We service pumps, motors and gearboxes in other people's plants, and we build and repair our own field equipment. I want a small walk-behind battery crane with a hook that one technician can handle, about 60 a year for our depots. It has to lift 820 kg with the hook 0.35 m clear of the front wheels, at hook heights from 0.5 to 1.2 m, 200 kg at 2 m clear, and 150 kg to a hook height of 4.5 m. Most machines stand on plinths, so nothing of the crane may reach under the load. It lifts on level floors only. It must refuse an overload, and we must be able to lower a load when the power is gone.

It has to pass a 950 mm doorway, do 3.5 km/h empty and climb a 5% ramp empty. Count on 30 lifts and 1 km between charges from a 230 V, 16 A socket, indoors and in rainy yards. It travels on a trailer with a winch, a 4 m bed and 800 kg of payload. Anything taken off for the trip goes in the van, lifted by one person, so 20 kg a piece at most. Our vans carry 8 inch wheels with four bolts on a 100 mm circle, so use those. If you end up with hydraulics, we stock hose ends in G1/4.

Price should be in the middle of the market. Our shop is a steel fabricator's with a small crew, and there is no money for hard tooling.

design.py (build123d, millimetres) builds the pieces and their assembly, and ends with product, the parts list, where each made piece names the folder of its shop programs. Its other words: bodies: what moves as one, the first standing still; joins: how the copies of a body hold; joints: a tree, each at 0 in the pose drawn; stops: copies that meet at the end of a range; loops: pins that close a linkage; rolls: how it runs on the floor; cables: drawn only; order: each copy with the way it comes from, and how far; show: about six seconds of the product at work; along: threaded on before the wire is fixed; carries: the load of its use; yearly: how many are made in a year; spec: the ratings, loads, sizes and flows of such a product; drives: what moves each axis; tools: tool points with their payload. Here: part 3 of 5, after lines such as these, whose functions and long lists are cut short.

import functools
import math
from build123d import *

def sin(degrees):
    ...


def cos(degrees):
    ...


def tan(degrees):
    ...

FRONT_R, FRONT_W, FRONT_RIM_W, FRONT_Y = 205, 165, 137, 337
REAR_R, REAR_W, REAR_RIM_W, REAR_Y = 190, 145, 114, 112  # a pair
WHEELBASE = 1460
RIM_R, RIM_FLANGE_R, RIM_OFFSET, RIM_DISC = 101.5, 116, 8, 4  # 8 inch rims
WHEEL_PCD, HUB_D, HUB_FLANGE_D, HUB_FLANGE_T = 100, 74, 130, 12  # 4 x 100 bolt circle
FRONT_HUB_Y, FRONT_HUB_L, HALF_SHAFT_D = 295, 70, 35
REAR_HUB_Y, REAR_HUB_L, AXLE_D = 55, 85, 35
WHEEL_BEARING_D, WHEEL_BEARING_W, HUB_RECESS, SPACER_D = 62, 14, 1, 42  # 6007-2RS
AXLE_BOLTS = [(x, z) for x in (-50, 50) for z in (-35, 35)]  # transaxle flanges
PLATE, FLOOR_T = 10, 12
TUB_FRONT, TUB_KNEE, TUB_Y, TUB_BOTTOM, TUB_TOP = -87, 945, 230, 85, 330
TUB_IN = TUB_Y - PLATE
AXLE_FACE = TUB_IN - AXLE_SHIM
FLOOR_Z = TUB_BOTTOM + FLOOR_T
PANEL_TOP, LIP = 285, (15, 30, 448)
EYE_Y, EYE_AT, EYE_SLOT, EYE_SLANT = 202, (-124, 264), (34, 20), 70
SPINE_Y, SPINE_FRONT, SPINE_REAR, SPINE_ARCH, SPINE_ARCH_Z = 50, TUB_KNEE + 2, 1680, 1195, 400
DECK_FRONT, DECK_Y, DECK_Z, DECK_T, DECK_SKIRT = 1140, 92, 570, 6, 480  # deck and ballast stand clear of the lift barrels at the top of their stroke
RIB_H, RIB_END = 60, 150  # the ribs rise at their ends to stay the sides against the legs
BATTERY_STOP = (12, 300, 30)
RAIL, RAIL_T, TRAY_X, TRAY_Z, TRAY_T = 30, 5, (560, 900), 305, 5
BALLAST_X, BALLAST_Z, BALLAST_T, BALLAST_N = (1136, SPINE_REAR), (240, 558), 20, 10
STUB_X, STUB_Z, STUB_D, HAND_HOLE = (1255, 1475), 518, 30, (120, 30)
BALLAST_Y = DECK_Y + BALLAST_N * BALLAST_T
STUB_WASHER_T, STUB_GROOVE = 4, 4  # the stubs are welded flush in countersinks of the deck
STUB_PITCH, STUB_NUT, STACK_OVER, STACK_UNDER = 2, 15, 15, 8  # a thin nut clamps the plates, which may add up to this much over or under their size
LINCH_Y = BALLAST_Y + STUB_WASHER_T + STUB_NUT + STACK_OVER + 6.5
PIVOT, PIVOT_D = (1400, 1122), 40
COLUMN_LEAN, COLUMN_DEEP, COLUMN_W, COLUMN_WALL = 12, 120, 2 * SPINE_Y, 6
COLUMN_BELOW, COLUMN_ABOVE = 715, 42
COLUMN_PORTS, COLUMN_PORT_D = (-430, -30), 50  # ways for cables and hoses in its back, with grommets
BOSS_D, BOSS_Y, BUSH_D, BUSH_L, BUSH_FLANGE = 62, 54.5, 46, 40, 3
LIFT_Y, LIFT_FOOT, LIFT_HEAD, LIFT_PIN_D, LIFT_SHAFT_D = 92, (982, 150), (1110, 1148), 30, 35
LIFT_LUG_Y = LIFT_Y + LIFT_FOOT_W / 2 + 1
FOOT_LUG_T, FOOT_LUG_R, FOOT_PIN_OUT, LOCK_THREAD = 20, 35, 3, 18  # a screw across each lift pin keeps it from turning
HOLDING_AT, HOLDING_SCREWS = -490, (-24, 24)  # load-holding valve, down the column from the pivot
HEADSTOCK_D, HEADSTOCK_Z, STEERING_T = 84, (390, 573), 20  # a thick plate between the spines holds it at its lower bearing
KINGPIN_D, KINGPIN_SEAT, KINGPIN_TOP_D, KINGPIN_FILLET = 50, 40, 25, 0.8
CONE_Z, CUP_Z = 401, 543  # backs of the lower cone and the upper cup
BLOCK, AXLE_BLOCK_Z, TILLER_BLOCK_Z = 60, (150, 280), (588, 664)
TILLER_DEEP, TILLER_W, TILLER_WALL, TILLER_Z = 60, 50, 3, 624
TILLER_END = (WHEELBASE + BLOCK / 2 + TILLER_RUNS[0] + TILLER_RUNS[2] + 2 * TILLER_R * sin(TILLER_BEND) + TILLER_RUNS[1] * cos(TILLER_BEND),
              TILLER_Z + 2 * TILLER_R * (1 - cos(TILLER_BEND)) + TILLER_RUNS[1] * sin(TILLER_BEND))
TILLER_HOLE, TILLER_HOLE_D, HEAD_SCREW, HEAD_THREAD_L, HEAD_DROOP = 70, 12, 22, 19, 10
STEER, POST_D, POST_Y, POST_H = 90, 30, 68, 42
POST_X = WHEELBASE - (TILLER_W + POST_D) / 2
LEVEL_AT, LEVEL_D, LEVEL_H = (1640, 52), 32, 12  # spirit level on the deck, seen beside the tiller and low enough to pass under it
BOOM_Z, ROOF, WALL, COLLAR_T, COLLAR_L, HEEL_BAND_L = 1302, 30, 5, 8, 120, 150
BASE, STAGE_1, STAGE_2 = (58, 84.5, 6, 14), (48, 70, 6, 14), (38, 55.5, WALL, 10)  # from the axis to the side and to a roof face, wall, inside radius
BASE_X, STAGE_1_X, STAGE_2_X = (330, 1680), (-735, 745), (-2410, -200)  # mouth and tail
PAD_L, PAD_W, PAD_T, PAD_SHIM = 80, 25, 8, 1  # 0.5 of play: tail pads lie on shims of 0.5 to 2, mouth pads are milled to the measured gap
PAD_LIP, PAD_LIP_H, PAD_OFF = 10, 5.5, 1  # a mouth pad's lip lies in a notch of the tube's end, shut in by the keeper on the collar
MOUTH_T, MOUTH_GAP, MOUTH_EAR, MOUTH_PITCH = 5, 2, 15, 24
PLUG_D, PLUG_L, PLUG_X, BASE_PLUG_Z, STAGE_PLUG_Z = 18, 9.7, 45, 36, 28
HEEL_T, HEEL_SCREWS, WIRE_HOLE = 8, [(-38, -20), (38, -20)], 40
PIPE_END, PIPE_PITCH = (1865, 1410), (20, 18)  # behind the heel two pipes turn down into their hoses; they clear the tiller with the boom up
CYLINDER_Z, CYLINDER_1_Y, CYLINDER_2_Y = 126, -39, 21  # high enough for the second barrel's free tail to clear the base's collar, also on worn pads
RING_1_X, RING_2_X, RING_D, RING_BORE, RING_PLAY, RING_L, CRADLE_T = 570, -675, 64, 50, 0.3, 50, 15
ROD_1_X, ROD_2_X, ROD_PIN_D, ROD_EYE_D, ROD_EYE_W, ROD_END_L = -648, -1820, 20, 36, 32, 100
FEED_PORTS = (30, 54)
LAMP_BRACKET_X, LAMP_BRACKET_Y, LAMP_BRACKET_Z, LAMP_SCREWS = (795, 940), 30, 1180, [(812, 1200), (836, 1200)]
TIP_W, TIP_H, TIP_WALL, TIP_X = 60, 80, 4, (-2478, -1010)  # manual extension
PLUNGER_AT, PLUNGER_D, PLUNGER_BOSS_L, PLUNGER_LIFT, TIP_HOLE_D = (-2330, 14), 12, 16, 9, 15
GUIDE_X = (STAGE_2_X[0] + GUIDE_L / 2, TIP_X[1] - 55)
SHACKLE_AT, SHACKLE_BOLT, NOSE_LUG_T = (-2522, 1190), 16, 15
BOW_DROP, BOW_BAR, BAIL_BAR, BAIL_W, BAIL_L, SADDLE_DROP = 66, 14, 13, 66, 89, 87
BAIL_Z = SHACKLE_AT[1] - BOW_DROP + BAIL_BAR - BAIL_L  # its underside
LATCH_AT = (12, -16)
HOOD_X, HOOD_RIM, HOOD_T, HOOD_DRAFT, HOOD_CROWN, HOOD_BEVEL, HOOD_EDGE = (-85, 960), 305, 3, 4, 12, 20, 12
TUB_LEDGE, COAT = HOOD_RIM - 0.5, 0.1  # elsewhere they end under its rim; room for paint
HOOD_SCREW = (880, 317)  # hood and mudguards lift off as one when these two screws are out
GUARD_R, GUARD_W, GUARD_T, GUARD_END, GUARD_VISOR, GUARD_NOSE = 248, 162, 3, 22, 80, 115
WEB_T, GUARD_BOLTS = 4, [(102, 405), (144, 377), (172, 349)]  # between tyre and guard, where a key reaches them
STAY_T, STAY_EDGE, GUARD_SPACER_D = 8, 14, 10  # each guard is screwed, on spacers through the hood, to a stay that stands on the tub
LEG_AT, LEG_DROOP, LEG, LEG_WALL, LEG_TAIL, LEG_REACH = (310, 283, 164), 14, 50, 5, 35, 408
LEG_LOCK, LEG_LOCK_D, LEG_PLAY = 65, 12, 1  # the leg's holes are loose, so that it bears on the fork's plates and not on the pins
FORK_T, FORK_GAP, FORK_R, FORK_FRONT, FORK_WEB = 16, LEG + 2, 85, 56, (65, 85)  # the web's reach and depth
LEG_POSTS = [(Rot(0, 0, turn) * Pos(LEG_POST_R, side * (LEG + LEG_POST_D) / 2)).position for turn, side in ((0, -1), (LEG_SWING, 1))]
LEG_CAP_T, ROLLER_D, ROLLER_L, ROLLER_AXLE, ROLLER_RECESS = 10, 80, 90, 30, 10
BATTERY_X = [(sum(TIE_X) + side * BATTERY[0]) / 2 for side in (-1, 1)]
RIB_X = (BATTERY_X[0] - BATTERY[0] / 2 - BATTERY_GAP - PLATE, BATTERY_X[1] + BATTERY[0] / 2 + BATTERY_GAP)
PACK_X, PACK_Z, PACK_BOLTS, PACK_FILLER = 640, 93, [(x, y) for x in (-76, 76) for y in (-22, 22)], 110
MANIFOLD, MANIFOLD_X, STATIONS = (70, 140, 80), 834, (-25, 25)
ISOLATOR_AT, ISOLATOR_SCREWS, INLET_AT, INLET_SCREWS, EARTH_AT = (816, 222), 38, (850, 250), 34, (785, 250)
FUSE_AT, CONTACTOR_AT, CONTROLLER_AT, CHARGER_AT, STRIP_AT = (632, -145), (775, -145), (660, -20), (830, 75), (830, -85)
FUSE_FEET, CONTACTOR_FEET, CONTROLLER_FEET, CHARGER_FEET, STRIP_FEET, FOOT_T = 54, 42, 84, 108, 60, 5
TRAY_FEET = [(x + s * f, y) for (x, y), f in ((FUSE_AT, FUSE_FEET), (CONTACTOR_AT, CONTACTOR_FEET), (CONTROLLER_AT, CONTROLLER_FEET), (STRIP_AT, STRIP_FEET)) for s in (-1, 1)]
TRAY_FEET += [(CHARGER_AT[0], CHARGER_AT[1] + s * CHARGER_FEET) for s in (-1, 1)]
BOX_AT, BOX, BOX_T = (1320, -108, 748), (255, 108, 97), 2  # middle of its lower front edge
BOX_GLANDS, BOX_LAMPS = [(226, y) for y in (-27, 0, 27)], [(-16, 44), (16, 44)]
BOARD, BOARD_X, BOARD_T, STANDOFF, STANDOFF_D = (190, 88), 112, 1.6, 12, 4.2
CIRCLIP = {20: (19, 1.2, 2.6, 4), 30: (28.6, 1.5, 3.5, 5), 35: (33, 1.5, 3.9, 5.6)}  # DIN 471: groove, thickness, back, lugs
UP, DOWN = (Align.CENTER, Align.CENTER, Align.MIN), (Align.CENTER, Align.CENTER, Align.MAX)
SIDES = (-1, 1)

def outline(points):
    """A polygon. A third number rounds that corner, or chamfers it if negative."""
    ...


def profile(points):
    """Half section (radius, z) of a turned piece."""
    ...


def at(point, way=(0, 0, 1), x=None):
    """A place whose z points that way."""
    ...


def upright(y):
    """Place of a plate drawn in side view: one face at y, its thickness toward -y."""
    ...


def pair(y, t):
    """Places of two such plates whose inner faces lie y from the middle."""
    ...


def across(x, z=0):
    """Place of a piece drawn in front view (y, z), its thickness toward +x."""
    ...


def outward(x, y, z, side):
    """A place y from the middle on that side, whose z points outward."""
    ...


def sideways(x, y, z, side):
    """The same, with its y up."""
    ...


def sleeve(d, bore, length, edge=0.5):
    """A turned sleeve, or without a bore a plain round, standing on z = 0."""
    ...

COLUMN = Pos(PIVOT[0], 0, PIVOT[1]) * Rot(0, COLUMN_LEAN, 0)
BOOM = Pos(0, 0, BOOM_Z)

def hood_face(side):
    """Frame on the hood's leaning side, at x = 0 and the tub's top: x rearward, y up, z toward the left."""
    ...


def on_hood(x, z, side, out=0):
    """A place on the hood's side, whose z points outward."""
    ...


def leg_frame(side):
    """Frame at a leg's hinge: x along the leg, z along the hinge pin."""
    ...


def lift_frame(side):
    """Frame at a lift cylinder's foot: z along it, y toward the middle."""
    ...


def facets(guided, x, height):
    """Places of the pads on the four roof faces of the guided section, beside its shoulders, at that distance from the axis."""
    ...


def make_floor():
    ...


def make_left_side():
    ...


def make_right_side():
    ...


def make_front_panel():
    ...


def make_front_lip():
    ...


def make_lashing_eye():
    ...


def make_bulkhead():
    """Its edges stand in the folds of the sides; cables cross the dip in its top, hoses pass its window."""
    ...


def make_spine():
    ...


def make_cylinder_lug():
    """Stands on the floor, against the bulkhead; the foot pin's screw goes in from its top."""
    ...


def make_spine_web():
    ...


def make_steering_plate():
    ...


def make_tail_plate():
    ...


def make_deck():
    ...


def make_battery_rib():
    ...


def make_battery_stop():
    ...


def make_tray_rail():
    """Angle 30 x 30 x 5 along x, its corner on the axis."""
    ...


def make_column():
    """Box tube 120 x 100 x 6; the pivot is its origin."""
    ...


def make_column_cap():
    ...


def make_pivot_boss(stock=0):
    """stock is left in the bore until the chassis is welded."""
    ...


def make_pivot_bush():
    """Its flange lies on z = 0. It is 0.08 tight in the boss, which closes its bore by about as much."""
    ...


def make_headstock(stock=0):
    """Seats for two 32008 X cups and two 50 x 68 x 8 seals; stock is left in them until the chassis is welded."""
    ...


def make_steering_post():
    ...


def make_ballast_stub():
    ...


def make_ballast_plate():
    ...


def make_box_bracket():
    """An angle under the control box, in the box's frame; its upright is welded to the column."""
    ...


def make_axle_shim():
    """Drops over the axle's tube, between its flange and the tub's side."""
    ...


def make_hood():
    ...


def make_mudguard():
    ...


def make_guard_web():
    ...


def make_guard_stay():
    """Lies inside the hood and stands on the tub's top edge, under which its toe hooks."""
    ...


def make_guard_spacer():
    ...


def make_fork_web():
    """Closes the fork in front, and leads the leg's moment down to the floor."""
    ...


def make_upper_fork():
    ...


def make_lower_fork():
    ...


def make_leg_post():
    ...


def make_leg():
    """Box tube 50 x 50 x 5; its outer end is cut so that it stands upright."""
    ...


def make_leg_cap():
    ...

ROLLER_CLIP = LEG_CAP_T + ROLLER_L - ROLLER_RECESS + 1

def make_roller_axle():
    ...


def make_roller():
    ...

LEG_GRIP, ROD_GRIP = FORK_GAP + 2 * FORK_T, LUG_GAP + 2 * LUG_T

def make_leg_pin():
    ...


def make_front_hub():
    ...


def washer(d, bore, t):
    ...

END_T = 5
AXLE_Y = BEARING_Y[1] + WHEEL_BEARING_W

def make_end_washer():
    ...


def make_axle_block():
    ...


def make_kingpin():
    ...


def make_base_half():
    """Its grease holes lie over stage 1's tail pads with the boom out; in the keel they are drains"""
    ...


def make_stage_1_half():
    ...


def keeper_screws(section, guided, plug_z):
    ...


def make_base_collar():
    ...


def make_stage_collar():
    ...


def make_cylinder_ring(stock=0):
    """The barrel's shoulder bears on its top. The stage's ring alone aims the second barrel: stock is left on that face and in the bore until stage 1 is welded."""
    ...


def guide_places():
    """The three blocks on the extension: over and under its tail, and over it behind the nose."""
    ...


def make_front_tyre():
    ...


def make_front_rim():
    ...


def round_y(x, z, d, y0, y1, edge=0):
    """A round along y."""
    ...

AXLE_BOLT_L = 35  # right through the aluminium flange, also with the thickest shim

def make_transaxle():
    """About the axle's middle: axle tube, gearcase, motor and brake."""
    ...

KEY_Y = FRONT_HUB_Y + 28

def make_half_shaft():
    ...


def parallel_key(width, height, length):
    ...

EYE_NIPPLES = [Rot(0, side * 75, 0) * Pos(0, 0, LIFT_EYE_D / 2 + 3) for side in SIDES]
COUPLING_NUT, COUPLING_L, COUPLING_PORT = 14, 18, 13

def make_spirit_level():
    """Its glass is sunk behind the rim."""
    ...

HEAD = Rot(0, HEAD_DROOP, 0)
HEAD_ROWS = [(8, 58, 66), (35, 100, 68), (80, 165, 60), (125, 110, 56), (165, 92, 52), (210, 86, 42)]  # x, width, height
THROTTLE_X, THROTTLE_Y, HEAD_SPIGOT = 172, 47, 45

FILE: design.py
@functools.cache
def make_tiller_head():
    """From the tiller's end: a spigot, the switch housing and two loop grips."""
    with BuildPart() as head:
        sections = []
        for x, width, height in HEAD_ROWS:
            with BuildSketch(Plane(HEAD * Plane.YZ.offset(x).location), mode=Mode.PRIVATE) as row:
                RectangleRounded(width, height, 0.36 * min(width, height))
            sections.append(row.sketch.face())
        loft(sections)
        with BuildSketch(Plane.YZ):
            RectangleRounded(TILLER_W + 2, TILLER_DEEP + 2, 10)
        extrude(amount=22)
        with BuildSketch(Plane.YZ):
            RectangleRounded(TILLER_W - 2 * TILLER_WALL, TILLER_DEEP - 2 * TILLER_WALL - 0.4, TILLER_WALL + 1)
        extrude(amount=-HEAD_SPIGOT)
        for side in SIDES:
            with BuildLine(mode=Mode.PRIVATE) as loop:
                Spline(*[(x, side * y, z) for x, y, z in ((62, 50, -12), (70, 125, -24), (112, 180, -40), (165, 168, -46), (THROTTLE_X, 100, -38), (THROTTLE_X - 2, 30, -32))])
            with BuildSketch(Plane(loop.wire() @ 0, z_dir=loop.wire() % 0)):
                Circle(14)
            sweep(path=loop.wire())
        with Locations(*[outward(-HEAD_SCREW, TILLER_W / 2 - TILLER_WALL, 0, side) for side in SIDES]):
            Cylinder(8 / 2, HEAD_THREAD_L, align=DOWN, mode=Mode.SUBTRACT)
    return head.part


def head_fitting(spots, size, r):
    """Buttons or paddles that stand out of the tiller head."""
    with BuildPart() as fitting:
        with Locations(HEAD):
            with Locations(*spots):
                Box(*size)
        fillet(fitting.edges(), r)
        add(make_tiller_head(), mode=Mode.SUBTRACT)
    return fitting.part


def make_head_collar():
    """The bright ring round the tiller's end."""
    with BuildPart() as collar:
        with BuildSketch(Plane.YZ):
            RectangleRounded(TILLER_W + 6, TILLER_DEEP + 6, 9)
            RectangleRounded(TILLER_W + 0.4, TILLER_DEEP + 0.4, 2 * TILLER_WALL, mode=Mode.SUBTRACT)
        extrude(amount=-8)
    return collar.part


def make_throttle():
    """The rocker for both thumbs."""
    return head_fitting([(THROTTLE_X - 22, 0, 25)], (56, 2 * THROTTLE_Y + 16, 20), 7)


def make_belly_button():
    return head_fitting([(HEAD_ROWS[-1][0] + 6, 0, 0)], (36, 74, 34), 10)


def make_tiller_key():
    """The drive key under the head, with its ring and tag."""
    with BuildPart() as key:
        with Locations((11, 0, -TILLER_DEEP / 2)):
            Cylinder(9, 18, align=DOWN)
            Box(3, 14, 46, align=DOWN)
            with Locations((0, 0, -56)):
                Torus(14, 1.5, rotation=(0, 90, 0))
            with Locations((0, 0, -67)):
                Box(4, 14, 46, align=DOWN)
        add(make_tiller_head(), mode=Mode.SUBTRACT)
    return key.part


# ================================================================ bought: hook and locking pins
def make_shackle():
    """About its bolt, which lies along y."""
    r, y = 25, 20
    centre = BOW_BAR / 2 + r - BOW_DROP - BOW_BAR
    with BuildPart() as shackle:
        with BuildLine(Plane.YZ) as bow:
            start = (r * cos(10), centre - 0.1 + r * sin(10))
            ThreePointArc(start, (0, centre - r - 0.1), (-start[0], start[1]))
            for side in SIDES:
                Line((side * start[0], start[1]), (side * (start[0] - 31 * sin(10)), start[1] + 31 * cos(10)))
        with BuildSketch(Plane(bow.wire() @ 0, z_dir=bow.wire() % 0)):
            Circle(BOW_BAR / 2)
        sweep(path=bow.wire())
        for side in SIDES:
            add(round_y(0, 0, 34, side * y - 9, side * y + 9, 2))
        Cylinder(SHACKLE_BOLT / 2 + 0.25, 4 * y, rotation=(90, 0, 0), mode=Mode.SUBTRACT)
    return shackle.part


SHACKLE_W, SHACKLE_NUT, SPLIT_AT = 58, 13, 15.5  # the split pin lies this far beyond the shackle


def make_shackle_bolt():
    with BuildPart() as pin:
        add(bolt(SHACKLE_BOLT, SHACKLE_W + SPLIT_AT + 5))
        with Locations((0, 0, -SHACKLE_W - SPLIT_AT)):
            Cylinder(4 / 2, SHACKLE_BOLT, rotation=(90, 0, 0), mode=Mode.SUBTRACT)
    return pin.part


def make_split_pin():
    """ISO 1234, 4 x 25, down from the foot of its eye; its legs are opened after fitting."""
    with BuildPart() as pin:
        Cylinder(1.8, SHACKLE_BOLT + 1.5, align=DOWN)
        with Locations(*[Pos(0, 0, -SHACKLE_BOLT - 0.5) * Rot(0, side * 60, 0) * Pos(0, 0, -0.4) for side in SIDES]):
            Cylinder(0.9, 8, align=DOWN)
        with Locations((0, 0, 3)):
            Torus(2.7, 0.9, rotation=(90, 0, 0))
    return pin.part


def make_bail():
    """The swivel's eye, standing on its underside."""
    r, top = (BAIL_W - BAIL_BAR) / 2, BAIL_L - BAIL_BAR / 2 - 0.1
    with BuildPart() as bail:
        with BuildLine(Plane.XZ) as loop:
            FilletPolyline((-14, 9), (-r, 20), (-r, top - r), radius=12)
            ThreePointArc((-r, top - r), (0, top), (r, top - r))
            FilletPolyline((r, top - r), (r, 20), (14, 9), radius=12)
        with BuildSketch(Plane(loop.wire() @ 0, z_dir=loop.wire() % 0)):
            Circle(BAIL_BAR / 2)
        sweep(path=loop.wire())
        revolve(profile([(0, 0), (15, 0, 2), (20, 8), (20, 19, 2), (0, 19)]), Axis.Z)
        Cylinder(7.1, 19, align=UP, mode=Mode.SUBTRACT)
    return bail.part


HOOK_ROWS = [(0, -3, 9, 8), (-3, -22, 10, 8), (-20, -46, 11, 9), (-30, -70, 12, 10), (-20, -92, 12, 10), (2, -98, 11, 10), (22, -90, 9, 9), (31, -72, 7, 7), (37, -52, 4, 4)]  # y, z, half depth, half thickness


@functools.cache
def make_hook():
    """Hanging from the bail's underside, its throat toward +y."""
    with BuildPart() as hook:
        with BuildLine(Plane.YZ) as back:
            Spline(*[row[:2] for row in HOOK_ROWS], tangents=((0, -1), (0.35, 1)))
        line, sections = back.edge(), []
        for y, z, deep, thick in HOOK_ROWS:
            with BuildSketch(Plane((0, y, z), x_dir=(1, 0, 0), z_dir=line.tangent_at((0, y, z))), mode=Mode.PRIVATE) as row:
                Ellipse(thick, deep + 0.01)
            sections.append(row.sketch.face())
        loft(sections)
        revolve(profile([(0, -8), (11, -8, 2), (11, -0.3, 1), (7, -0.3), (7, 39, -1), (0, 39)]), Axis.Z)
        with BuildSketch(Plane.XY.offset(19)):
            RegularPolygon(11, 6, major_radius=False)
        extrude(amount=16)  # its nut, pinned
        add(at((-4, *LATCH_AT), (1, 0, 0)) * sleeve(12, 0, 8, 0))
        with Locations((0, *LATCH_AT)):
            Cylinder(1.55, 8, rotation=(0, 90, 0), mode=Mode.SUBTRACT)
    return hook.part


def make_latch():
    y, z = LATCH_AT
    with BuildPart() as latch:
        extrude(Plane.YZ * outline([(y - 1, z + 4, 2), (y + 7, z + 2, 2), (31.5, -55), (27, -57), (y - 2.5, z - 3, 2)]), 5.2, both=True)
        extrude(Plane.YZ * outline([(y - 9, z + 9), (y + 12, z + 9), (y + 8, z - 6), (28, -52), (y - 9, -52)]), 4.2, both=True, mode=Mode.SUBTRACT)
        with Locations((0, y, z)):
            Cylinder(1.5, 10.4, rotation=(0, 90, 0))
    return latch.part


LOCK_L = 101


def make_locking_pin():
    """Its shoulder seats at z = 0."""
    with BuildPart() as pin:
        with BuildSketch(Plane.XY.offset(3)):
            SlotOverall(50, 19, rotation=90)
        extrude(amount=18)
        fillet(pin.edges().filter_by(Axis.Z, reverse=True), 1.5)
        revolve(profile([(0, -LOCK_L), (LEG_LOCK_D / 2 - 0.02, -LOCK_L, -1.8), (LEG_LOCK_D / 2 - 0.02, 0), (8.5, 0), (8.5, 4), (5, 4), (5, 26, 0.6), (0, 26)]), Axis.Z)
    return pin.part


def make_plunger_body():
    """Its hexagon seats on the boss at z = 0."""
    low, bore = 1 - PLUNGER_BOSS_L, PLUNGER_D / 2 + 0.05
    with BuildPart() as body:
        with BuildSketch():
            RegularPolygon(11, 6, major_radius=False)
        extrude(amount=10)
        Cylinder(10, -low, align=DOWN)
        revolve(profile([(0, low), (bore, low), (bore, -10), (7.6, -10), (7.6, PLUNGER_LIFT - 7), (bore, PLUNGER_LIFT - 7), (bore, 10), (0, 10)]), Axis.Z, mode=Mode.SUBTRACT)
    return body.part


def make_plunger_pin():
    r, tip = PLUNGER_D / 2, TIP_W / 2 - TIP_WALL - 2 - STAGE_2[0] - PLUNGER_BOSS_L
    with BuildPart() as pin:
        revolve(profile([(0, tip), (r, tip, -1), (r, -10), (7.5, -10), (7.5, -7), (r, -7), (r, 10), (10, 10), (10, 18), (16, 22, 2), (16, 30, 4), (0, 30)]), Axis.Z)
    return pin.part


# ================================================================ bought: standard parts
HEXAGON = {6: (10, 4), 8: (13, 5.3), 12: (18, 7.5), 16: (24, 10), 30: (46, 18.7)}  # across flats, height of a bolt's head
CAP = {5: (8.5, 4), 6: (10, 5), 8: (13, 6)}  # head, key
BUTTON = {3: (5.7, 1.65, 2), 4: (7.6, 2.2, 2.5), 5: (9.5, 2.75, 3), 6: (10.5, 3.3, 4), 8: (14, 4.4, 5)}  # head, height, key


def hexagon_head(d, height):
    flats = HEXAGON[d][0]
    with BuildPart() as head:
        with BuildSketch():
            RegularPolygon(flats / 2, 6, major_radius=False)
        extrude(amount=height)
        revolve(profile([(0, 0), (flats / 2, 0), (0.6 * flats, 0.07 * flats), (0.6 * flats, height - 0.07 * flats), (flats / 2, height), (0, height)]), Axis.Z, mode=Mode.INTERSECT)
    return head.part


def socket_screw(d, length, head, key):
    """head: the half section from the shank up to the axis."""
    with BuildPart() as screw:
        revolve(profile([(0, -length), (d / 2, -length, -0.5), *head]), Axis.Z)
        with BuildSketch(Plane.XY.offset(head[-1][1])):
            RegularPolygon(key / 2, 6, major_radius=False)
        extrude(amount=-0.55 * key, mode=Mode.SUBTRACT)
    return screw.part


def cap_screw(d, length):
    return socket_screw(d, length, [(d / 2, 0), (CAP[d][0] / 2, 0), (CAP[d][0] / 2, d, -0.1 * d), (0, d)], CAP[d][1])


def button_screw(d, length):
    head, height, key = BUTTON[d]
    return socket_screw(d, length, [(d / 2, 0), (head / 2, 0), (head / 2, 0.15 * height), (0.36 * head, height, 0.5 * height), (0, height)], key)


def bolt(d, length):
    with BuildPart() as screw:
        add(hexagon_head(d, HEXAGON[d][1]))
        revolve(profile([(0, -length), (d / 2, -length, -0.6), (d / 2, 0), (0, 0)]), Axis.Z)
    return screw.part


def nut(d, height, insert=0):
    with BuildPart() as piece:
        add(hexagon_head(d, height))
        if insert:
            Cylinder(0.47 * HEXAGON[d][0], height + insert, align=UP)
        Cylinder(d / 2, height + insert, align=UP, mode=Mode.SUBTRACT)
    return piece.part


TIE_L = 260


def make_tie_rod():
    with BuildPart() as rod:
        Cylinder(4, TIE_L, align=DOWN)
    return rod.part


def make_standoff():
    with BuildPart() as standoff:
        Cylinder(STANDOFF_D / 2, STANDOFF, align=UP)
        Cylinder(1.5, STANDOFF, align=UP, mode=Mode.SUBTRACT)
    return standoff.part


LUG_RING, LUG_BARREL_X, LOCK_WASHER_T = 0.8, 15, 0.7


def make_earth_lug():
    """Its ring lies on z = 0; the wire is crimped in at +x."""
    with BuildPart() as lug:
        with BuildSketch():
            Circle(6)
            Rectangle(LUG_BARREL_X - 4, 3.4, align=(Align.MIN, Align.CENTER))
            Circle(3.2, mode=Mode.SUBTRACT)
        extrude(amount=LUG_RING)
        add(at((LUG_BARREL_X, 0, 2), (-1, 0, 0)) * sleeve(4, 2.4, 4.8, 0))
    return lug.part


def make_lock_washer():
    """DIN 6798 A, pressed flat; its teeth bite through the paint."""
    with BuildPart() as ring:
        add(washer(11, 6.4, LOCK_WASHER_T))
        with PolarLocations(5.5, 12):
            Box(2.6, 0.5, LOCK_WASHER_T, align=UP, mode=Mode.SUBTRACT)
    return ring.part


def grommet(hole, bore, t, flange, lip):
    """The wall's outer face lies on z = 0; a tapered barb snaps in behind the wall."""
    r, neck, edge = bore / 2, hole / 2, 0.4 * lip
    with BuildPart() as ring:
        revolve(profile([(r, lip, edge / 2), (flange / 2, lip, edge), (flange / 2, 0), (neck, 0), (neck, -t), (neck + lip / 2, -t), (neck - edge, -t - lip), (r, -t - lip)]), Axis.Z)
    return ring.part


def circlip(d):
    groove, t, back, lug = CIRCLIP[d]
    with BuildPart() as ring:
        with BuildSketch():
            with Locations((0, 0.2 * back)):
                Circle(groove / 2 + 0.8 * back)
            with Locations((0, -0.3 * groove)):
                Rectangle(12, 0.2 * groove + lug - 1, align=(Align.CENTER, Align.MAX))
            Circle(groove / 2, mode=Mode.SUBTRACT)
            Rectangle(4, groove, align=(Align.CENTER, Align.MAX), mode=Mode.SUBTRACT)
        extrude(amount=t)
    return ring.part

BALL_D, BALL_CIRCLE = 8, (WHEEL_BEARING_D + AXLE_D) / 2


def make_bearing_inner():
    with BuildPart() as ring:
        add(sleeve(SPACER_D + 2, AXLE_D, WHEEL_BEARING_W, 0.3))
        with Locations((0, 0, WHEEL_BEARING_W / 2)):
            Torus(BALL_CIRCLE / 2, BALL_D / 2)
    return ring.part


def make_bearing_outer():
    """With its seals."""
    with BuildPart() as ring:
        add(sleeve(WHEEL_BEARING_D, SPACER_D + 2.1, WHEEL_BEARING_W, 0.3))
        with Locations((0, 0, WHEEL_BEARING_W / 2)):
            Torus(BALL_CIRCLE / 2, BALL_D / 2 + 0.03, mode=Mode.SUBTRACT)
    return ring.part


TAPER_BORE, TAPER_OD, TAPER_T, TAPER_B, TAPER_CW = 40, 68, 19, 19, 14.5  # 32008 X, ISO 355: bore, outside, width in all, cone, cup
TAPER_ROLLER, TAPER_N, TAPER_ANGLE, TAPER_LEAN = 6.6, 21, 14.2, 12.6  # rollers; lean of the cup's raceway and of a roller
TAPER_APEX, TAPER_S = -112.5, 124.4  # height where the cones meet; from there to a roller's middle


def make_taper_outer_ring():
    slope = tan(TAPER_ANGLE)
    with BuildPart() as ring:
        Cylinder(TAPER_OD / 2, TAPER_CW, align=UP)
        fillet(ring.edges().filter_by(GeomType.CIRCLE).sort_by(Axis.Z)[0], 1)
        Cone(0.04 - TAPER_APEX * slope, 0.04 + (TAPER_CW - TAPER_APEX) * slope, TAPER_CW, align=UP, mode=Mode.SUBTRACT)
    return ring.part


def make_taper_inner_ring():
    half = TAPER_ANGLE - TAPER_LEAN  # the roller's own taper
    slope = tan(TAPER_LEAN - half)
    long = 0.68 * TAPER_B
    low, high = TAPER_T - 0.87 * TAPER_B, TAPER_T - 0.19 * TAPER_B  # the raceway lies between two ribs
    r_low, r_high = (low - TAPER_APEX) * slope + 0.05, (high - TAPER_APEX) * slope + 0.05
    cage = (TAPER_BORE + TAPER_OD) / 4 + 0.2 * TAPER_ROLLER
    flare = 0.41 * TAPER_B * tan(TAPER_LEAN)
    with BuildPart() as ring:
        with Locations((0, 0, (low + high) / 2)):
            Cone(cage - flare, cage + flare, 0.82 * TAPER_B)
            Cone(cage - flare - 0.12 * TAPER_ROLLER, cage + flare - 0.12 * TAPER_ROLLER, 0.82 * TAPER_B, mode=Mode.SUBTRACT)
        with Locations(*[Rot(0, 0, 360 * k / TAPER_N) * Pos(0, 0, TAPER_APEX) * Rot(0, TAPER_LEAN, 0) * Pos(0, 0, TAPER_S) for k in range(TAPER_N)]):
            Cone((TAPER_S - long / 2) * tan(half), (TAPER_S + long / 2) * tan(half), long)
        with BuildSketch(Plane.XZ):
            Polygon((TAPER_BORE / 2, TAPER_T - TAPER_B), (r_low + 0.12 * TAPER_ROLLER, TAPER_T - TAPER_B), (r_low + 0.12 * TAPER_ROLLER, low), (r_low, low), (r_high, high),
                    (r_high + 0.35 * TAPER_ROLLER, high), (r_high + 0.35 * TAPER_ROLLER, TAPER_T), (TAPER_BORE / 2, TAPER_T), align=None)
        revolve(axis=Axis.Z)
        fillet(ring.edges().filter_by(GeomType.CIRCLE).group_by(Axis.Z)[-1].sort_by(SortBy.RADIUS)[0], 1)
    return ring.part


ESTOP_D, ESTOP_COLLAR, ESTOP_COLLAR_H, ESTOP_HEAD, ESTOP_HEAD_H, ESTOP_RISE, ESTOP_TRAVEL = 22, 29.5, 11, 40, 19, 39, 5
ESTOP_NECK, ESTOP_NUT, ESTOP_NUT_H, ESTOP_DEEP, ESTOP_BLOCK = 13, 29, 6, 47, (10, 38)  # behind the panel


def make_estop_body():
    with BuildPart() as body:
        Cylinder(ESTOP_COLLAR / 2, ESTOP_COLLAR_H, align=UP)
        fillet(body.edges().group_by(Axis.Z)[-1], 1.2)
        Cylinder(ESTOP_D / 2, ESTOP_NECK, align=DOWN)
        with Locations((0, 0, ESTOP_COLLAR_H)):
            Cylinder(0.41 * ESTOP_D + 0.15, 2 * ESTOP_TRAVEL + 2, mode=Mode.SUBTRACT)  # the head's stem slides here
    return body.part


def make_estop_head():
    with BuildPart() as head:
        with Locations((0, 0, ESTOP_RISE - ESTOP_HEAD_H / 2)):
            Cylinder(ESTOP_HEAD / 2, ESTOP_HEAD_H)
        fillet(head.edges().group_by(Axis.Z)[-1], 0.5 * ESTOP_HEAD_H)
        fillet(head.edges().group_by(Axis.Z)[0], 1.5)
        with Locations((0, 0, ESTOP_COLLAR_H - 0.8)):
            Cylinder(0.41 * ESTOP_D, ESTOP_RISE - ESTOP_COLLAR_H - 2, align=UP)
        with BuildSketch(Plane.XY.offset(ESTOP_RISE)):  # finger grips for the twist
            for angle in (0, 120, 240):
                SlotArc(CenterArc((0, 0), 0.19 * ESTOP_HEAD, angle, 60), 1.4)
        extrude(amount=-0.7, mode=Mode.SUBTRACT)
    return head.part


def make_estop_nut():
    with BuildPart() as nut:
        with Locations((0, 0, -BOX_T - ESTOP_NUT_H / 2)):
            Cylinder(ESTOP_NUT / 2, ESTOP_NUT_H)
            with PolarLocations(ESTOP_NUT / 2, 12):
                Cylinder(0.05 * ESTOP_NUT, ESTOP_NUT_H, mode=Mode.SUBTRACT)
            Cylinder(ESTOP_D / 2, ESTOP_NUT_H, mode=Mode.SUBTRACT)
    return nut.part


def make_estop_contacts():
    top, (width, length) = -ESTOP_NECK, ESTOP_BLOCK
    with BuildPart() as contacts:
        with Locations((0, 0, top - 3)):
            Box(ESTOP_COLLAR, ESTOP_COLLAR, 6)  # coupling on the body's end
        fillet(contacts.edges().filter_by(Axis.Z), 2)
        with Locations((0, 0, (top - 6 - ESTOP_DEEP) / 2)):
            with GridLocations(width, 0, 2, 1):
                Box(width - 0.3, length, ESTOP_DEEP + top - 6)
        with GridLocations(width, length, 2, 2):
            with Locations((0, 0, 8 - ESTOP_DEEP)):
                Box(4.5, 12, 4.5, mode=Mode.SUBTRACT)  # the wire goes in at the block's end
        with GridLocations(width, length - 10, 2, 2):
            with Locations((0, 0, -ESTOP_DEEP)):
                Cylinder(3.25, 6, mode=Mode.SUBTRACT)
            with Locations((0, 0, 2.2 - ESTOP_DEEP)):
                Cylinder(2.75, 2.4)  # terminal screw, sunk
    return contacts.part


KEYSWITCH_BEZEL, KEYSWITCH_RIM, KEYSWITCH_FACE, KEYSWITCH_TALL, KEYSWITCH_DEPTH, KEYSWITCH_ON = 30, 9, 19, 42, 45, 45


def make_keyswitch_head():
    with BuildPart() as head:
        with Locations((0, 0, KEYSWITCH_RIM / 2)):
            Cylinder(KEYSWITCH_BEZEL / 2, KEYSWITCH_RIM)
        chamfer(head.edges().group_by(Axis.Z)[-1], 1.5)
        with Locations((0, 0, -8)):
            Cylinder(11, 16)  # M22 barrel through the panel
        with Locations((0, 11.5, -0.4 * BOX_T)):
            Box(3, 2.4, 0.8 * BOX_T)  # lug that sits in the hole's notch
        with Locations((0, 0, KEYSWITCH_RIM / 2 + 1)):
            Cylinder(KEYSWITCH_FACE / 2 + 0.15, KEYSWITCH_RIM - 2, mode=Mode.SUBTRACT)  # pocket for the turning part
        with Locations((0, 0, -9)):
            Cylinder(8, 14, mode=Mode.SUBTRACT)
    return head.part


def make_keyswitch_nut():
    with BuildPart() as nut:
        with Locations((0, 0, -BOX_T - 2.5)):
            Cylinder(14.3, 5)
            Cylinder(11, 5, mode=Mode.SUBTRACT)
            with PolarLocations(14.6, 12):
                Cylinder(1.2, 5, mode=Mode.SUBTRACT)  # grips for the ring spanner
    return nut.part


def make_keyswitch_lock():
    with BuildPart() as lock:
        with Locations((0, 0, KEYSWITCH_RIM / 2 + 1.75)):
            Cylinder(KEYSWITCH_FACE / 2, KEYSWITCH_RIM - 0.5)
        chamfer(lock.edges().group_by(Axis.Z)[-1], 0.6)
        with Locations((0, 0, (KEYSWITCH_RIM + KEYSWITCH_TALL) / 2 - 6)):
            Box(2, 8, KEYSWITCH_TALL - KEYSWITCH_RIM - 12)  # the key's blade
        with BuildSketch(Plane.YZ):
            with Locations((0, KEYSWITCH_TALL - 10)):
                RectangleRounded(24, 20, 7)
            with Locations((0, KEYSWITCH_TALL - 5)):
                Circle(2.5, mode=Mode.SUBTRACT)  # for a key ring
        extrude(amount=1, both=True)
    return lock.part.rotate(Axis.Z, KEYSWITCH_ON)


def make_keyswitch_contacts():
    deep = KEYSWITCH_DEPTH - 20
    with BuildPart() as block:
        with Locations((0, 0, -16)):
            Box(30, 34, 8)  # carrier, clamped on the barrel
        with Locations((0, 0, -14)):
            Cylinder(11.05, 4, mode=Mode.SUBTRACT)
        with Locations((0, 0, -20 - deep / 2)):
            Box(9.8, 40, deep)
        with Locations((0, 0, -KEYSWITCH_DEPTH)):
            with GridLocations(0, 30, 1, 2):
                Cylinder(3.3, 8, mode=Mode.SUBTRACT)
        with Locations((0, 0, -KEYSWITCH_DEPTH + 3)):
            with GridLocations(0, 30, 1, 2):
                Cylinder(2.9, 2)  # terminal screws
                with Locations((0, 0, -1)):
                    Box(5, 0.8, 1.2, mode=Mode.SUBTRACT)
        with Locations((0, 0, -KEYSWITCH_DEPTH + 8)):
            with GridLocations(0, 40, 1, 2):
                Box(5, 8, 4, mode=Mode.SUBTRACT)  # wire entries
    return block.part


PILOT_D, PILOT_BARREL, PILOT_HEAD, PILOT_HEADH, PILOT_LENS, PILOT_DOME = 16, 26, 18, 2, 10.5, 1.8
PILOT_AF, PILOT_NUT, PILOT_WIRE = 19, 2.5, 1.6


def make_pilot_bezel():
    with BuildPart() as bezel:
        Cylinder(PILOT_HEAD / 2, PILOT_HEADH, align=UP)
        chamfer(bezel.edges().group_by(Axis.Z)[-1], 0.35 * PILOT_HEADH)
        Cylinder(PILOT_D / 2, PILOT_BARREL, align=DOWN)
        chamfer(bezel.edges().group_by(Axis.Z)[0], 0.4)
        with Locations((0, 0, PILOT_HEADH)):
            Cylinder(PILOT_LENS / 2, PILOT_HEADH + 2, align=DOWN, mode=Mode.SUBTRACT)
    return bezel.part


def make_pilot_lens():
    with BuildPart() as lens:
        with Locations((0, 0, -2)):
            Cylinder(PILOT_LENS / 2 - 0.03, PILOT_HEADH + PILOT_DOME + 2, align=UP)
        fillet(lens.edges().group_by(Axis.Z)[-1], 0.95 * PILOT_DOME)
    return lens.part


def make_pilot_nut():
    with BuildPart() as nut:
        with BuildSketch(Plane.XY.offset(-BOX_T - PILOT_NUT)):
            RegularPolygon(PILOT_AF / 2, 6, major_radius=False)
            Circle(PILOT_D / 2 + 0.03, mode=Mode.SUBTRACT)
        extrude(amount=PILOT_NUT)
    return nut.part


def make_pilot_leads():
    with BuildPart() as leads:
        with Locations((-PILOT_D / 5, 0, -PILOT_BARREL), (PILOT_D / 5, 0, -PILOT_BARREL)):
            Cylinder(PILOT_WIRE / 2, 15, align=DOWN)
    return leads.part


GLAND_D, GLAND_TL, GLAND_RING, GLAND_S, GLAND_H, GLAND_HEX = 16, 8, 1, 19, 23, 5.5  # thread and its length, sealing ring, spanner size, heights
GLAND_NECK, GLAND_SEAL, GLAND_CMAX, GLAND_NS, GLAND_NT = 16.1, 13.2, 10, 22, 5  # neck, seal, thickest cable, locknut


def gland_hexagon(s, z, h):
    with BuildPart() as hexagon:
        with Locations((0, 0, z)):
            Cylinder(0.578 * s, h, align=UP)
        chamfer(hexagon.faces().sort_by(Axis.Z)[-1].edges(), 0.05 * s)
        with BuildSketch(Plane.XY.offset(z)):
            RegularPolygon(s / 2, 6, major_radius=False)
        extrude(amount=h, mode=Mode.INTERSECT)
    return hexagon.part


def make_gland_body():
    r, top, end = GLAND_D / 2, 0.66 * GLAND_H, GLAND_RING - GLAND_TL
    with BuildPart() as body:
        add(gland_hexagon(GLAND_S, GLAND_RING, GLAND_HEX - GLAND_RING))
        with BuildSketch(Plane.XZ):  # entry thread below, neck for the dome nut above
            Polygon((0, end), (r - 0.7, end), (r, end + 0.7), (r, GLAND_RING + 0.5), (GLAND_NECK / 2, GLAND_RING + 0.5), (GLAND_NECK / 2, top), (0, top), align=None)
        revolve(axis=Axis.Z)
        with BuildSketch(Plane.XZ):  # cable bore, and the pocket of the seal
            Polygon((0, -GLAND_TL - 1), (GLAND_CMAX / 2 + 0.4, -GLAND_TL - 1), (GLAND_CMAX / 2 + 0.4, GLAND_HEX), (GLAND_SEAL / 2, GLAND_HEX), (GLAND_SEAL / 2, top + 1), (0, top + 1), align=None)
        revolve(axis=Axis.Z, mode=Mode.SUBTRACT)
    return body.part


def make_gland_seal():
    with BuildPart() as seal:
        with BuildSketch(Plane.XZ):
            Polygon((GLAND_CMAX / 2, GLAND_HEX), (GLAND_SEAL / 2 - 0.05, GLAND_HEX), (GLAND_SEAL / 2 - 0.05, 0.7 * GLAND_H), (GLAND_CMAX / 2 + 0.6, 0.93 * GLAND_H), (GLAND_CMAX / 2, 0.93 * GLAND_H), align=None)
        revolve(axis=Axis.Z)
        with BuildSketch():  # the sealing ring under the hexagon
            Circle(GLAND_S / 2)
            Circle(GLAND_D / 2 + 0.1, mode=Mode.SUBTRACT)
        extrude(amount=GLAND_RING)
    return seal.part


def make_gland_dome_nut():
    low, mouth = GLAND_HEX + 1, GLAND_CMAX / 2 + 0.7
    with BuildPart() as nut:
        add(gland_hexagon(GLAND_S, low, 0.64 * GLAND_H - low))
        with BuildSketch(Plane.XZ):  # the rounded dome
            with BuildLine():
                Polyline((0, low), (0.48 * GLAND_S, low), (0.48 * GLAND_S, 0.7 * GLAND_H))
                RadiusArc((0.48 * GLAND_S, 0.7 * GLAND_H), (mouth + 0.5, GLAND_H), -0.42 * GLAND_S)
                Polyline((mouth + 0.5, GLAND_H), (0, GLAND_H), (0, low))
            make_face()
        revolve(axis=Axis.Z)
        with BuildSketch(Plane.XZ):  # thread, then the cone that squeezes the seal
            Polygon((0, low - 1), (GLAND_NECK / 2 + 0.05, low - 1), (GLAND_NECK / 2 + 0.05, 0.67 * GLAND_H), (GLAND_SEAL / 2, 0.7 * GLAND_H + 0.1), (mouth, 0.93 * GLAND_H), (mouth, GLAND_H + 1), (0, GLAND_H + 1), align=None)
        revolve(axis=Axis.Z, mode=Mode.SUBTRACT)
    return nut.part


def make_gland_locknut():
    with BuildPart() as nut:
        add(gland_hexagon(GLAND_NS, BOX_T, GLAND_NT), rotation=(180, 0, 0))
        Cylinder(GLAND_D / 2 + 0.05, 4 * GLAND_H, mode=Mode.SUBTRACT)
    return nut.part


def make_grease_nipple():
    """DIN 71412 A, M8 x 1; its hexagon seats at z = 0."""
    with BuildPart() as nipple:
        revolve(profile([(0, -5.5), (4, -5.5, -0.6), (4, 0), (3, 0), (3, 3), (2.5, 4.4), (2.5, 5.8), (3.25, 6.8), (3.25, 7.9), (1.6, 10.5), (0, 10.5)]), Axis.Z)
        with BuildSketch():
            RegularPolygon(9 / 2, 6, major_radius=False, rotation=30)
        extrude(amount=3)
        with Locations((0, 0, -5.5)):
            Cylinder(1.25, 14, align=UP, mode=Mode.SUBTRACT)  # as far as the ball that closes it
    return nipple.part


ELBOW_D, ELBOW_DEEP, ELBOW_AF, ELBOW_BODY, ELBOW_Z, ELBOW_OUT, ELBOW_HEAD = 8, 5.5, 9, 12.5, 8, 4.5, 6.5


def make_elbow_nipple():
    """DIN 71412 C, M8 x 1; its hexagon seats at z = 0, its head points to +x."""
    f, bead = ELBOW_OUT, ELBOW_HEAD / 2
    with BuildPart() as nipple:
        Cylinder(ELBOW_D / 2, ELBOW_DEEP, align=DOWN)
        chamfer(nipple.edges().group_by(Axis.Z)[0], 0.6)
        with BuildSketch():
            RegularPolygon(ELBOW_AF / 2, 6, major_radius=False, rotation=30)
        extrude(amount=ELBOW_BODY)
        with BuildSketch(Plane(origin=(0, 0, ELBOW_Z), x_dir=(0, 0, -1), z_dir=(0, -1, 0))):  # half the head
            Polygon((0, 0), (3, 0), (3, f), (2.45, f + 1.4), (2.45, f + 2.8), (bead, f + 3.8), (bead, f + 4.9), (1.6, f + 7.5), (0, f + 7.5), align=None)
        revolve(axis=Axis((0, 0, ELBOW_Z), (1, 0, 0)))
        with Locations(at((f + 7.5, 0, ELBOW_Z), (1, 0, 0), (0, 0, -1))):
            Cylinder(1, 1, mode=Mode.SUBTRACT)
            with Locations((0, 0, -0.9)):
                Sphere(0.9)  # the ball that closes it
        with Locations((0, 0, -ELBOW_DEEP)):
            Cylinder(1.25, ELBOW_DEEP + ELBOW_Z, align=UP, mode=Mode.SUBTRACT)
    return nipple.part


LINCH_D, LINCH_L, LINCH_HEAD, LINCH_TALL, LINCH_RING, LINCH_WIRE = 8, 42, 12.5, 10, 48, 3.4


def make_linch_pin():
    with BuildPart() as pin:
        with Locations((0, 0, LINCH_TALL / 2)):
            Cylinder(LINCH_HEAD / 2, LINCH_TALL)
        fillet(pin.edges().filter_by(GeomType.CIRCLE).sort_by(Axis.Z)[-1], 0.25 * LINCH_HEAD)
        with Locations((0, 0, -LINCH_L / 2)):
            Cylinder(LINCH_D / 2, LINCH_L)
        chamfer(pin.edges().filter_by(GeomType.CIRCLE).sort_by(Axis.Z)[0], 0.6 * LINCH_D, 0.25 * LINCH_D)  # the tapered tip
        with Locations(Location((0, 0, LINCH_TALL / 2), (0, 90, 0))):
            Cylinder(LINCH_WIRE / 2 + 0.15, LINCH_HEAD + 1, mode=Mode.SUBTRACT)  # the ring's ends turn in this hole
    return pin.part


def make_linch_ring():
    r = (LINCH_RING - LINCH_WIRE) / 2
    out = (LINCH_HEAD + LINCH_WIRE) / 2
    down = math.sqrt(r * r - out * out)  # from the hole to the ring's middle
    lean = math.asin((LINCH_D + LINCH_WIRE + 0.1) / 2 / (down + r))  # closed, the ring rests on the pin's side
    with BuildPart() as ring:
        with BuildLine(Plane.XZ) as path:  # the two ends are bent straight into the head
            Line((0.5, 0), (out, 0))
            ThreePointArc((out, 0), (0, -down - r), (-out, 0))
            Line((-out, 0), (-0.5, 0))
            fillet([v for v in path.vertices() if abs(v.X) > 1], 1.5 * LINCH_WIRE)
        with BuildSketch(Plane((0.5, 0, 0), z_dir=(1, 0, 0))):
            Circle(LINCH_WIRE / 2)
        sweep(path=path.wires()[0])
    return Pos(0, 0, LINCH_TALL / 2) * Rot(math.degrees(lean), 0, 0) * ring.part


SEAL_W = 8


def make_kingpin_seal():
    r, h, w = KINGPIN_D / 2, (TAPER_OD - KINGPIN_D) / 2, SEAL_W  # h is the room between shaft and housing
    ring = [(0.93, 0), (1, 0.1), (1, 0.9), (0.93, 1), (0.76, 1), (0.72, 0.95), (0.72, 0.28)]
    # the lip touches the shaft at 0.72 of the width: steep (45 deg) on the oil side, shallow (25 deg) on the air side
    lip = [(0.3, 0.28), (0.25, 0.42), (0.3, 0.56), (0.3, 0.76), (0.36, 0.8), (0.36, 0.88), (0.3, 0.95), (0.23, 0.95), (0, 0.72), (0.205, 0.28), (0.22, 0)]
    with BuildPart() as seal:
        with BuildSketch(Plane.XZ):
            with BuildLine():
                Polyline(*[(r + a * h, b * w) for a, b in ring], *[(r + a * w, b * w) for a, b in lip], close=True)
            make_face()
            with Locations((r + 0.34 * w, 0.66 * w)):
                Circle(0.07 * w)  # the garter spring, in its groove, a little to the air side of the edge
        revolve(axis=Axis.Z)
    return seal.part


# ================================================================ where the pieces lie
FLIP = Rot(180, 0, 0)
HALVES = (Location(), FLIP)
KINGPIN = Pos(WHEELBASE, 0, 0)
FRONT_AXLE = [outward(0, 0, FRONT_R, side) for side in SIDES]
REAR_AXLE = [outward(WHEELBASE, 0, REAR_R, side) for side in SIDES]
LEGS = [leg_frame(side) for side in SIDES]
FORKS = [LEGS[0], LEGS[1] * Rot(180, 0, 0)]  # y rearward on both sides
LEG_ENDS = [leg * Pos(LEG_REACH, 0, 0) * Rot(0, 90 - LEG_DROOP, 0) for leg in LEGS]
LIFTS = [lift_frame(side) for side in SIDES]
FOOT_PINS = [sideways(LIFT_FOOT[0], 0, LIFT_FOOT[1], side) for side in SIDES]
FOOT_NIPPLES = [lift * boss for lift, boss in zip(LIFTS, EYE_NIPPLES[::-1])]
SHAFT_ENDS = [outward(LIFT_HEAD[0], 0, LIFT_HEAD[1], side) for side in SIDES]
PIVOT_PIN = outward(PIVOT[0], 0, PIVOT[1], -1)
HOLDING = COLUMN * at((-COLUMN_DEEP / 2, 0, HOLDING_AT), (-1, 0, 0), (0, 0, 1))
BATTERY_STOPS = [Pos(sum(BATTERY_X) / 2, side * TUB_IN, FLOOR_Z) * Rot(0, 0, 90 * side) for side in SIDES]
PACKINGS = [Pos(RIB_X[0] + PLATE, 0, FLOOR_Z + RIB_H / 3) * Rot(0, 0, 180), Pos(RIB_X[1], 0, FLOOR_Z + RIB_H / 3), *[stop * Pos(-BATTERY_STOP[0], 0, 0) for stop in BATTERY_STOPS]]
PACK, MANIFOLD_AT = Pos(PACK_X, 0, FLOOR_Z), Pos(MANIFOLD_X, 0, FLOOR_Z)
VALVES = [MANIFOLD_AT * Pos(0, y, MANIFOLD[2]) for y in STATIONS]
FUSE, CONTACTOR, CONTROLLER, STRIP = [Pos(x, y, TRAY_Z + TRAY_T) for x, y in (FUSE_AT, CONTACTOR_AT, CONTROLLER_AT, STRIP_AT)]
CHARGER = Pos(*CHARGER_AT, TRAY_Z + TRAY_T) * Rot(0, 0, 90)
ISOLATOR, INLET = outward(ISOLATOR_AT[0], TUB_IN, ISOLATOR_AT[1], -1), outward(INLET_AT[0], TUB_Y, INLET_AT[1], 1)
CASE = Pos(*BOX_AT)
LID = CASE * Pos(0, 0, BOX[2])
GLANDS = [CASE * Pos(x, y, 0) * FLIP for x, y in BOX_GLANDS]
PILOTS = [CASE * at((0, y, z), (-1, 0, 0)) for y, z in BOX_LAMPS]
TILLER_HEAD = Pos(TILLER_END[0], 0, TILLER_END[1])
BARRELS = [BOOM * at((x, y, CYLINDER_Z), (1, 0, 0)) for x, y in ((RING_1_X, CYLINDER_1_Y), (RING_2_X, CYLINDER_2_Y))]
ROD_EYES = [BOOM * Pos(x, y, CYLINDER_Z) for x, y in ((ROD_1_X, CYLINDER_1_Y), (ROD_2_X, CYLINDER_2_Y))]
ROD_PINS = [place * outward(0, -ROD_GRIP / 2, 0, 1) for place in ROD_EYES]
FEEDS = [ROD_EYES[0] * Pos(x, 0, ROD_EYE_W / 2) for x in FEED_PORTS]
TAIL_PADS = [BOOM * place for section, x in ((STAGE_1, STAGE_1_X), (STAGE_2, STAGE_2_X)) for place in facets(section, x[1] - PAD_L / 2, section[1] + PAD_SHIM)]
MOUTH_PADS = [BOOM * place for outer, inner, x in ((BASE, STAGE_1, BASE_X), (STAGE_1, STAGE_2, STAGE_1_X)) for place in facets(inner, x[0] + PAD_LIP, outer[1] - outer[2])]
KEEPERS = [[BOOM * half * across(x[0] - MOUTH_T) for half in HALVES[::-1]] for x in (BASE_X, STAGE_1_X)]
MOUTH_SCREWS = [keeper * Pos(y, z) * FLIP for keepers, mouth in zip(KEEPERS, ((BASE, STAGE_1, BASE_PLUG_Z), (STAGE_1, STAGE_2, STAGE_PLUG_Z))) for keeper in keepers for y, z in keeper_screws(*mouth)]
PAD_NIPPLES = [BOOM * place * Rot(0, 0, 90 * side) for place, side in zip(facets(STAGE_1, STAGE_1_X[1] - PAD_L / 2, BASE[1]), SIDES)]
GUIDES = [BOOM * place for place in guide_places() + [FLIP * Pos(GUIDE_X[0], 0, TIP_H / 2)]]
UNIONS = [Pos(PIPE_END[0] + side * PIPE_PITCH[0] / 2, CYLINDER_1_Y + side * PIPE_PITCH[1] / 2, PIPE_END[1]) for side in SIDES]
HOSE_ENDS = [union * Pos(0, 0, -COUPLING_L) * FLIP for union in UNIONS]
PLUGS = [BOOM * outward(x[0] + PLUG_X, section[0], up * z, side) for section, x, z in ((BASE, BASE_X, BASE_PLUG_Z), (STAGE_1, STAGE_1_X, STAGE_PLUG_Z)) for side in SIDES for up in SIDES]
HEEL = across(BASE_X[1] + HEEL_T, BOOM_Z)
PLUNGER = BOOM * outward(PLUNGER_AT[0], STAGE_2[0] + PLUNGER_BOSS_L, PLUNGER_AT[1], 1)
SHACKLE, SWIVEL = Pos(SHACKLE_AT[0], 0, SHACKLE_AT[1]), Pos(SHACKLE_AT[0], 0, BAIL_Z)
LINCHES = [Pos(x, side * LINCH_Y, STUB_Z + STUB_D / 2) * Rot(0, 0, 90 - 90 * side) for side in SIDES for x in STUB_X]
GUARD_SPOTS = [(x, z, side) for side in SIDES for x, z in GUARD_BOLTS]
EARTH = outward(EARTH_AT[0], -TUB_IN, EARTH_AT[1], -1) * Rot(0, 0, -90) * Pos(0, 0, LOCK_WASHER_T)
PORTS = [COLUMN * at((COLUMN_DEEP / 2, 0, z), (1, 0, 0)) for z in COLUMN_PORTS]


def lifted(z):
    return Pos(0, 0, z)


def copies(piece, places):
    return [place * piece for place in places]


def within(frames, places):
    return [frame * place for frame in frames for place in places]


if __name__ == "__main__":
    base_half, stage_half, base_collar, stage_collar, ring = make_base_half(), make_stage_1_half(), make_base_collar(), make_stage_collar(), make_cylinder_ring()
    wheel_bolts = [Rot(0, 0, 45 + 90 * k) * Pos(WHEEL_PCD / 2, 0, RIM_OFFSET + RIM_DISC) for k in range(4)]
    front_wheels, rear_wheels = within(FRONT_AXLE, [lifted(FRONT_Y)]), within(REAR_AXLE, [lifted(REAR_Y)])
    cones = [KINGPIN * lifted(CONE_Z + TAPER_T) * FLIP, KINGPIN * lifted(CUP_Z)]
    guards = [hood_face(side) * Pos(0, FRONT_R - TUB_TOP, -side * COAT) for side in SIDES]
    hood_washers = [on_hood(*HOOD_SCREW, side) for side in SIDES]
    unit_screws = [Pos(x, y, TRAY_Z + TRAY_T + FOOT_T) for x, y in TRAY_FEET]
    unit_screws += [ISOLATOR * Pos(s * ISOLATOR_SCREWS, 0, -5) * FLIP for s in SIDES] + [INLET * Pos(s * INLET_SCREWS, 0, 5) for s in SIDES]
    boom_screws = [HEEL * Pos(y, z, 4) for y, z in HEEL_SCREWS]
    boom_screws += [outward(x, LAMP_BRACKET_Y + 4, z, side) for side in SIDES for x, z in LAMP_SCREWS]
    end_bolts = within(FRONT_AXLE, [lifted(FRONT_HUB_Y + FRONT_HUB_L + END_T)]) + within(REAR_AXLE, [lifted(AXLE_Y + END_T)])
    end_washers = [KINGPIN * lifted(TILLER_BLOCK_Z[1])]
    stub_washers = [outward(x, BALLAST_Y, STUB_Z, side) for side in SIDES for x in STUB_X]
    leg_pins = within(LEGS, [lifted(LEG_GRIP / 2) * FLIP])
    small_clips = within(leg_pins, [lifted(LEG_GRIP + 0.35)]) + within(ROD_PINS, [lifted(ROD_GRIP + 0.35)])
    assembly = Compound(children=[
        lifted(TUB_BOTTOM) * make_floor(),  # Floor-1
        Location() * make_left_side(),  # Left side-1
        Location() * make_right_side(),  # Right side-1
        across(TUB_FRONT - PLATE) * make_front_panel(),  # Front panel-1
        Pos(TUB_FRONT, 0, PANEL_TOP) * make_front_lip(),  # Front lip-1
        *copies(make_lashing_eye(), pair(EYE_Y, PLATE)),  # Lashing eye
        *copies(make_spine(), pair(SPINE_Y, PLATE)),  # Spine
        across(SPINE_FRONT - PLATE) * make_bulkhead(),  # Bulkhead-1
        *copies(make_cylinder_lug(), pair(LIFT_LUG_Y, FOOT_LUG_T)),  # Cylinder lug
        across(SPINE_ARCH - PLATE) * make_spine_web(),  # Spine web-1
        lifted(SPINE_ARCH_Z + 15) * make_steering_plate(),  # Steering plate-1
        across(SPINE_REAR - PLATE) * make_tail_plate(),  # Tail plate-1
        Location() * make_deck(),  # Deck-1
        *copies(make_battery_rib(), [across(x, FLOOR_Z) for x in RIB_X]),  # Battery rib
        *copies(make_battery_stop(), BATTERY_STOPS),  # Battery stop
        *copies(make_tray_rail(), [Pos(sum(TRAY_X) / 2, side * TUB_IN, TRAY_Z) * Rot(0, 0, 90 - 90 * side) * FLIP for side in SIDES]),  # Tray rail
        COLUMN * make_column(),  # Column-1
        COLUMN * lifted(COLUMN_ABOVE) * make_column_cap(),  # Column cap-1
        PIVOT_PIN * lifted(-BOSS_Y) * make_pivot_boss(),  # Pivot boss-1
        *copies(make_pivot_bush(), [outward(PIVOT[0], BOSS_Y, PIVOT[1], side) for side in SIDES]),  # Pivot bush
        KINGPIN * make_headstock(),  # Headstock-1
        *copies(make_steering_post(), [Pos(POST_X, side * POST_Y, DECK_Z) for side in SIDES]),  # Steering post
        Pos(*LEVEL_AT, DECK_Z) * make_spirit_level(),  # Spirit level-1
        *copies(make_ballast_stub(), [outward(x, SPINE_Y, STUB_Z, side) for side in SIDES for x in STUB_X]),  # Ballast stub
        *copies(make_ballast_plate(), [place for k in range(BALLAST_N) for place in pair(DECK_Y + k * BALLAST_T, BALLAST_T)]),  # Ballast plate
        *copies(washer(56, 31, STUB_WASHER_T), stub_washers),  # Stub washer
        *copies(nut(STUB_D, STUB_NUT), within(stub_washers, [lifted(STUB_WASHER_T)])),  # Stub nut
        *copies(make_linch_pin(), LINCHES),  # Linch pin
        *copies(make_linch_ring(), LINCHES),  # Linch ring
        CASE * make_box_bracket(),  # Box bracket-1
        *copies(grommet(COLUMN_PORT_D, 42, COLUMN_WALL, 58, 3), PORTS),  # Column grommet
        *copies(make_guard_stay(), [hood_face(-1) * lifted(-HOOD_T - COAT - STAY_T), hood_face(1) * lifted(HOOD_T + COAT)]),  # Guard stay
        Location() * make_hood(),  # Hood-1
        *copies(make_guard_spacer(), [on_hood(x, z, side, -HOOD_T - COAT) for x, z, side in GUARD_SPOTS]),  # Guard spacer
        *copies(make_guard_web(), [guards[0], guards[1] * lifted(-WEB_T)]),  # Guard web
        *copies(make_mudguard(), [guard * lifted(-side * GUARD_W / 2) for guard, side in zip(guards, SIDES)]),  # Mudguard
        *copies(button_screw(6, 16), [on_hood(x, z, side, COAT + WEB_T) for x, z, side in GUARD_SPOTS] + within(hood_washers, [lifted(1.6)])),  # Hood screw
        *copies(washer(18, 6.4, 1.6), hood_washers),  # Hood washer
        *copies(make_upper_fork(), [FORKS[0] * lifted(FORK_GAP / 2), FORKS[1] * lifted(-LEG_GRIP / 2)]),  # Upper fork
        *copies(make_lower_fork(), [FORKS[0] * lifted(-LEG_GRIP / 2), FORKS[1] * lifted(FORK_GAP / 2)]),  # Lower fork
        *copies(make_fork_web(), [LEGS[0] * upright(-FORK_FRONT), LEGS[1] * upright(FORK_FRONT + PLATE)]),  # Fork web
        *copies(make_leg_post(), within(FORKS, [Pos(x, y, -LEG_GRIP / 2) for x, y, _ in LEG_POSTS])),  # Leg post
        *copies(make_leg(), LEGS),  # Leg
        *copies(make_leg_cap(), LEG_ENDS),  # Leg cap
        *copies(make_roller_axle(), LEG_ENDS),  # Roller axle
        *copies(make_roller(), within(LEG_ENDS, [lifted(LEG_CAP_T + 0.5)])),  # Roller
        *copies(make_leg_pin(), leg_pins),  # Leg pin

        *copies(make_locking_pin(), within(LEGS, [Pos(LEG_LOCK, 0, LEG_GRIP / 2)])),  # Locking pin
        *copies(circlip(ROD_PIN_D), small_clips),  # Small circlip
        *copies(circlip(ROLLER_AXLE), within(LEG_ENDS, [lifted(ROLLER_CLIP + 0.05)])),  # Large circlip
        lifted(FRONT_R) * make_transaxle(),  # Transaxle-1
        *copies(make_half_shaft(), FRONT_AXLE),  # Half shaft
        *copies(make_axle_shim(), [sideways(0, AXLE_FACE, FRONT_R, side) for side in SIDES]),  # Axle shim
        *copies(bolt(12, AXLE_BOLT_L), [outward(x, TUB_Y, FRONT_R + z, side) for side in SIDES for x, z in AXLE_BOLTS]),  # Axle bolt
        *copies(parallel_key(10, 8, 50), within(FRONT_AXLE, [at((HALF_SHAFT_D / 2 - 5, 0, KEY_Y), (1, 0, 0), (0, 0, 1))])),  # Hub key
        *copies(make_front_hub(), within(FRONT_AXLE, [lifted(FRONT_HUB_Y)])),  # Front hub
        *copies(make_end_washer(), within(FRONT_AXLE, [lifted(FRONT_HUB_Y + FRONT_HUB_L)]) + end_washers),  # End washer
        *copies(make_front_rim(), front_wheels),  # Front rim
        *copies(make_front_tyre(), front_wheels),  # Front tyre
        *copies(bolt(12, 16), within(front_wheels + rear_wheels, wheel_bolts)),  # Wheel bolt
        *copies(bolt(12, 25), end_bolts + within(end_washers, [lifted(END_T)])),  # End bolt
        KINGPIN * make_kingpin(),  # Kingpin-1
        KINGPIN * make_axle_block(),  # Axle block-1
        *copies(make_taper_outer_ring(), cones),  # Kingpin cup
        *copies(make_taper_inner_ring(), cones),  # Kingpin cone
        *copies(make_kingpin_seal(), [KINGPIN * lifted(HEADSTOCK_Z[0] + 1), KINGPIN * lifted(HEADSTOCK_Z[1] - 1) * FLIP]),  # Kingpin seal
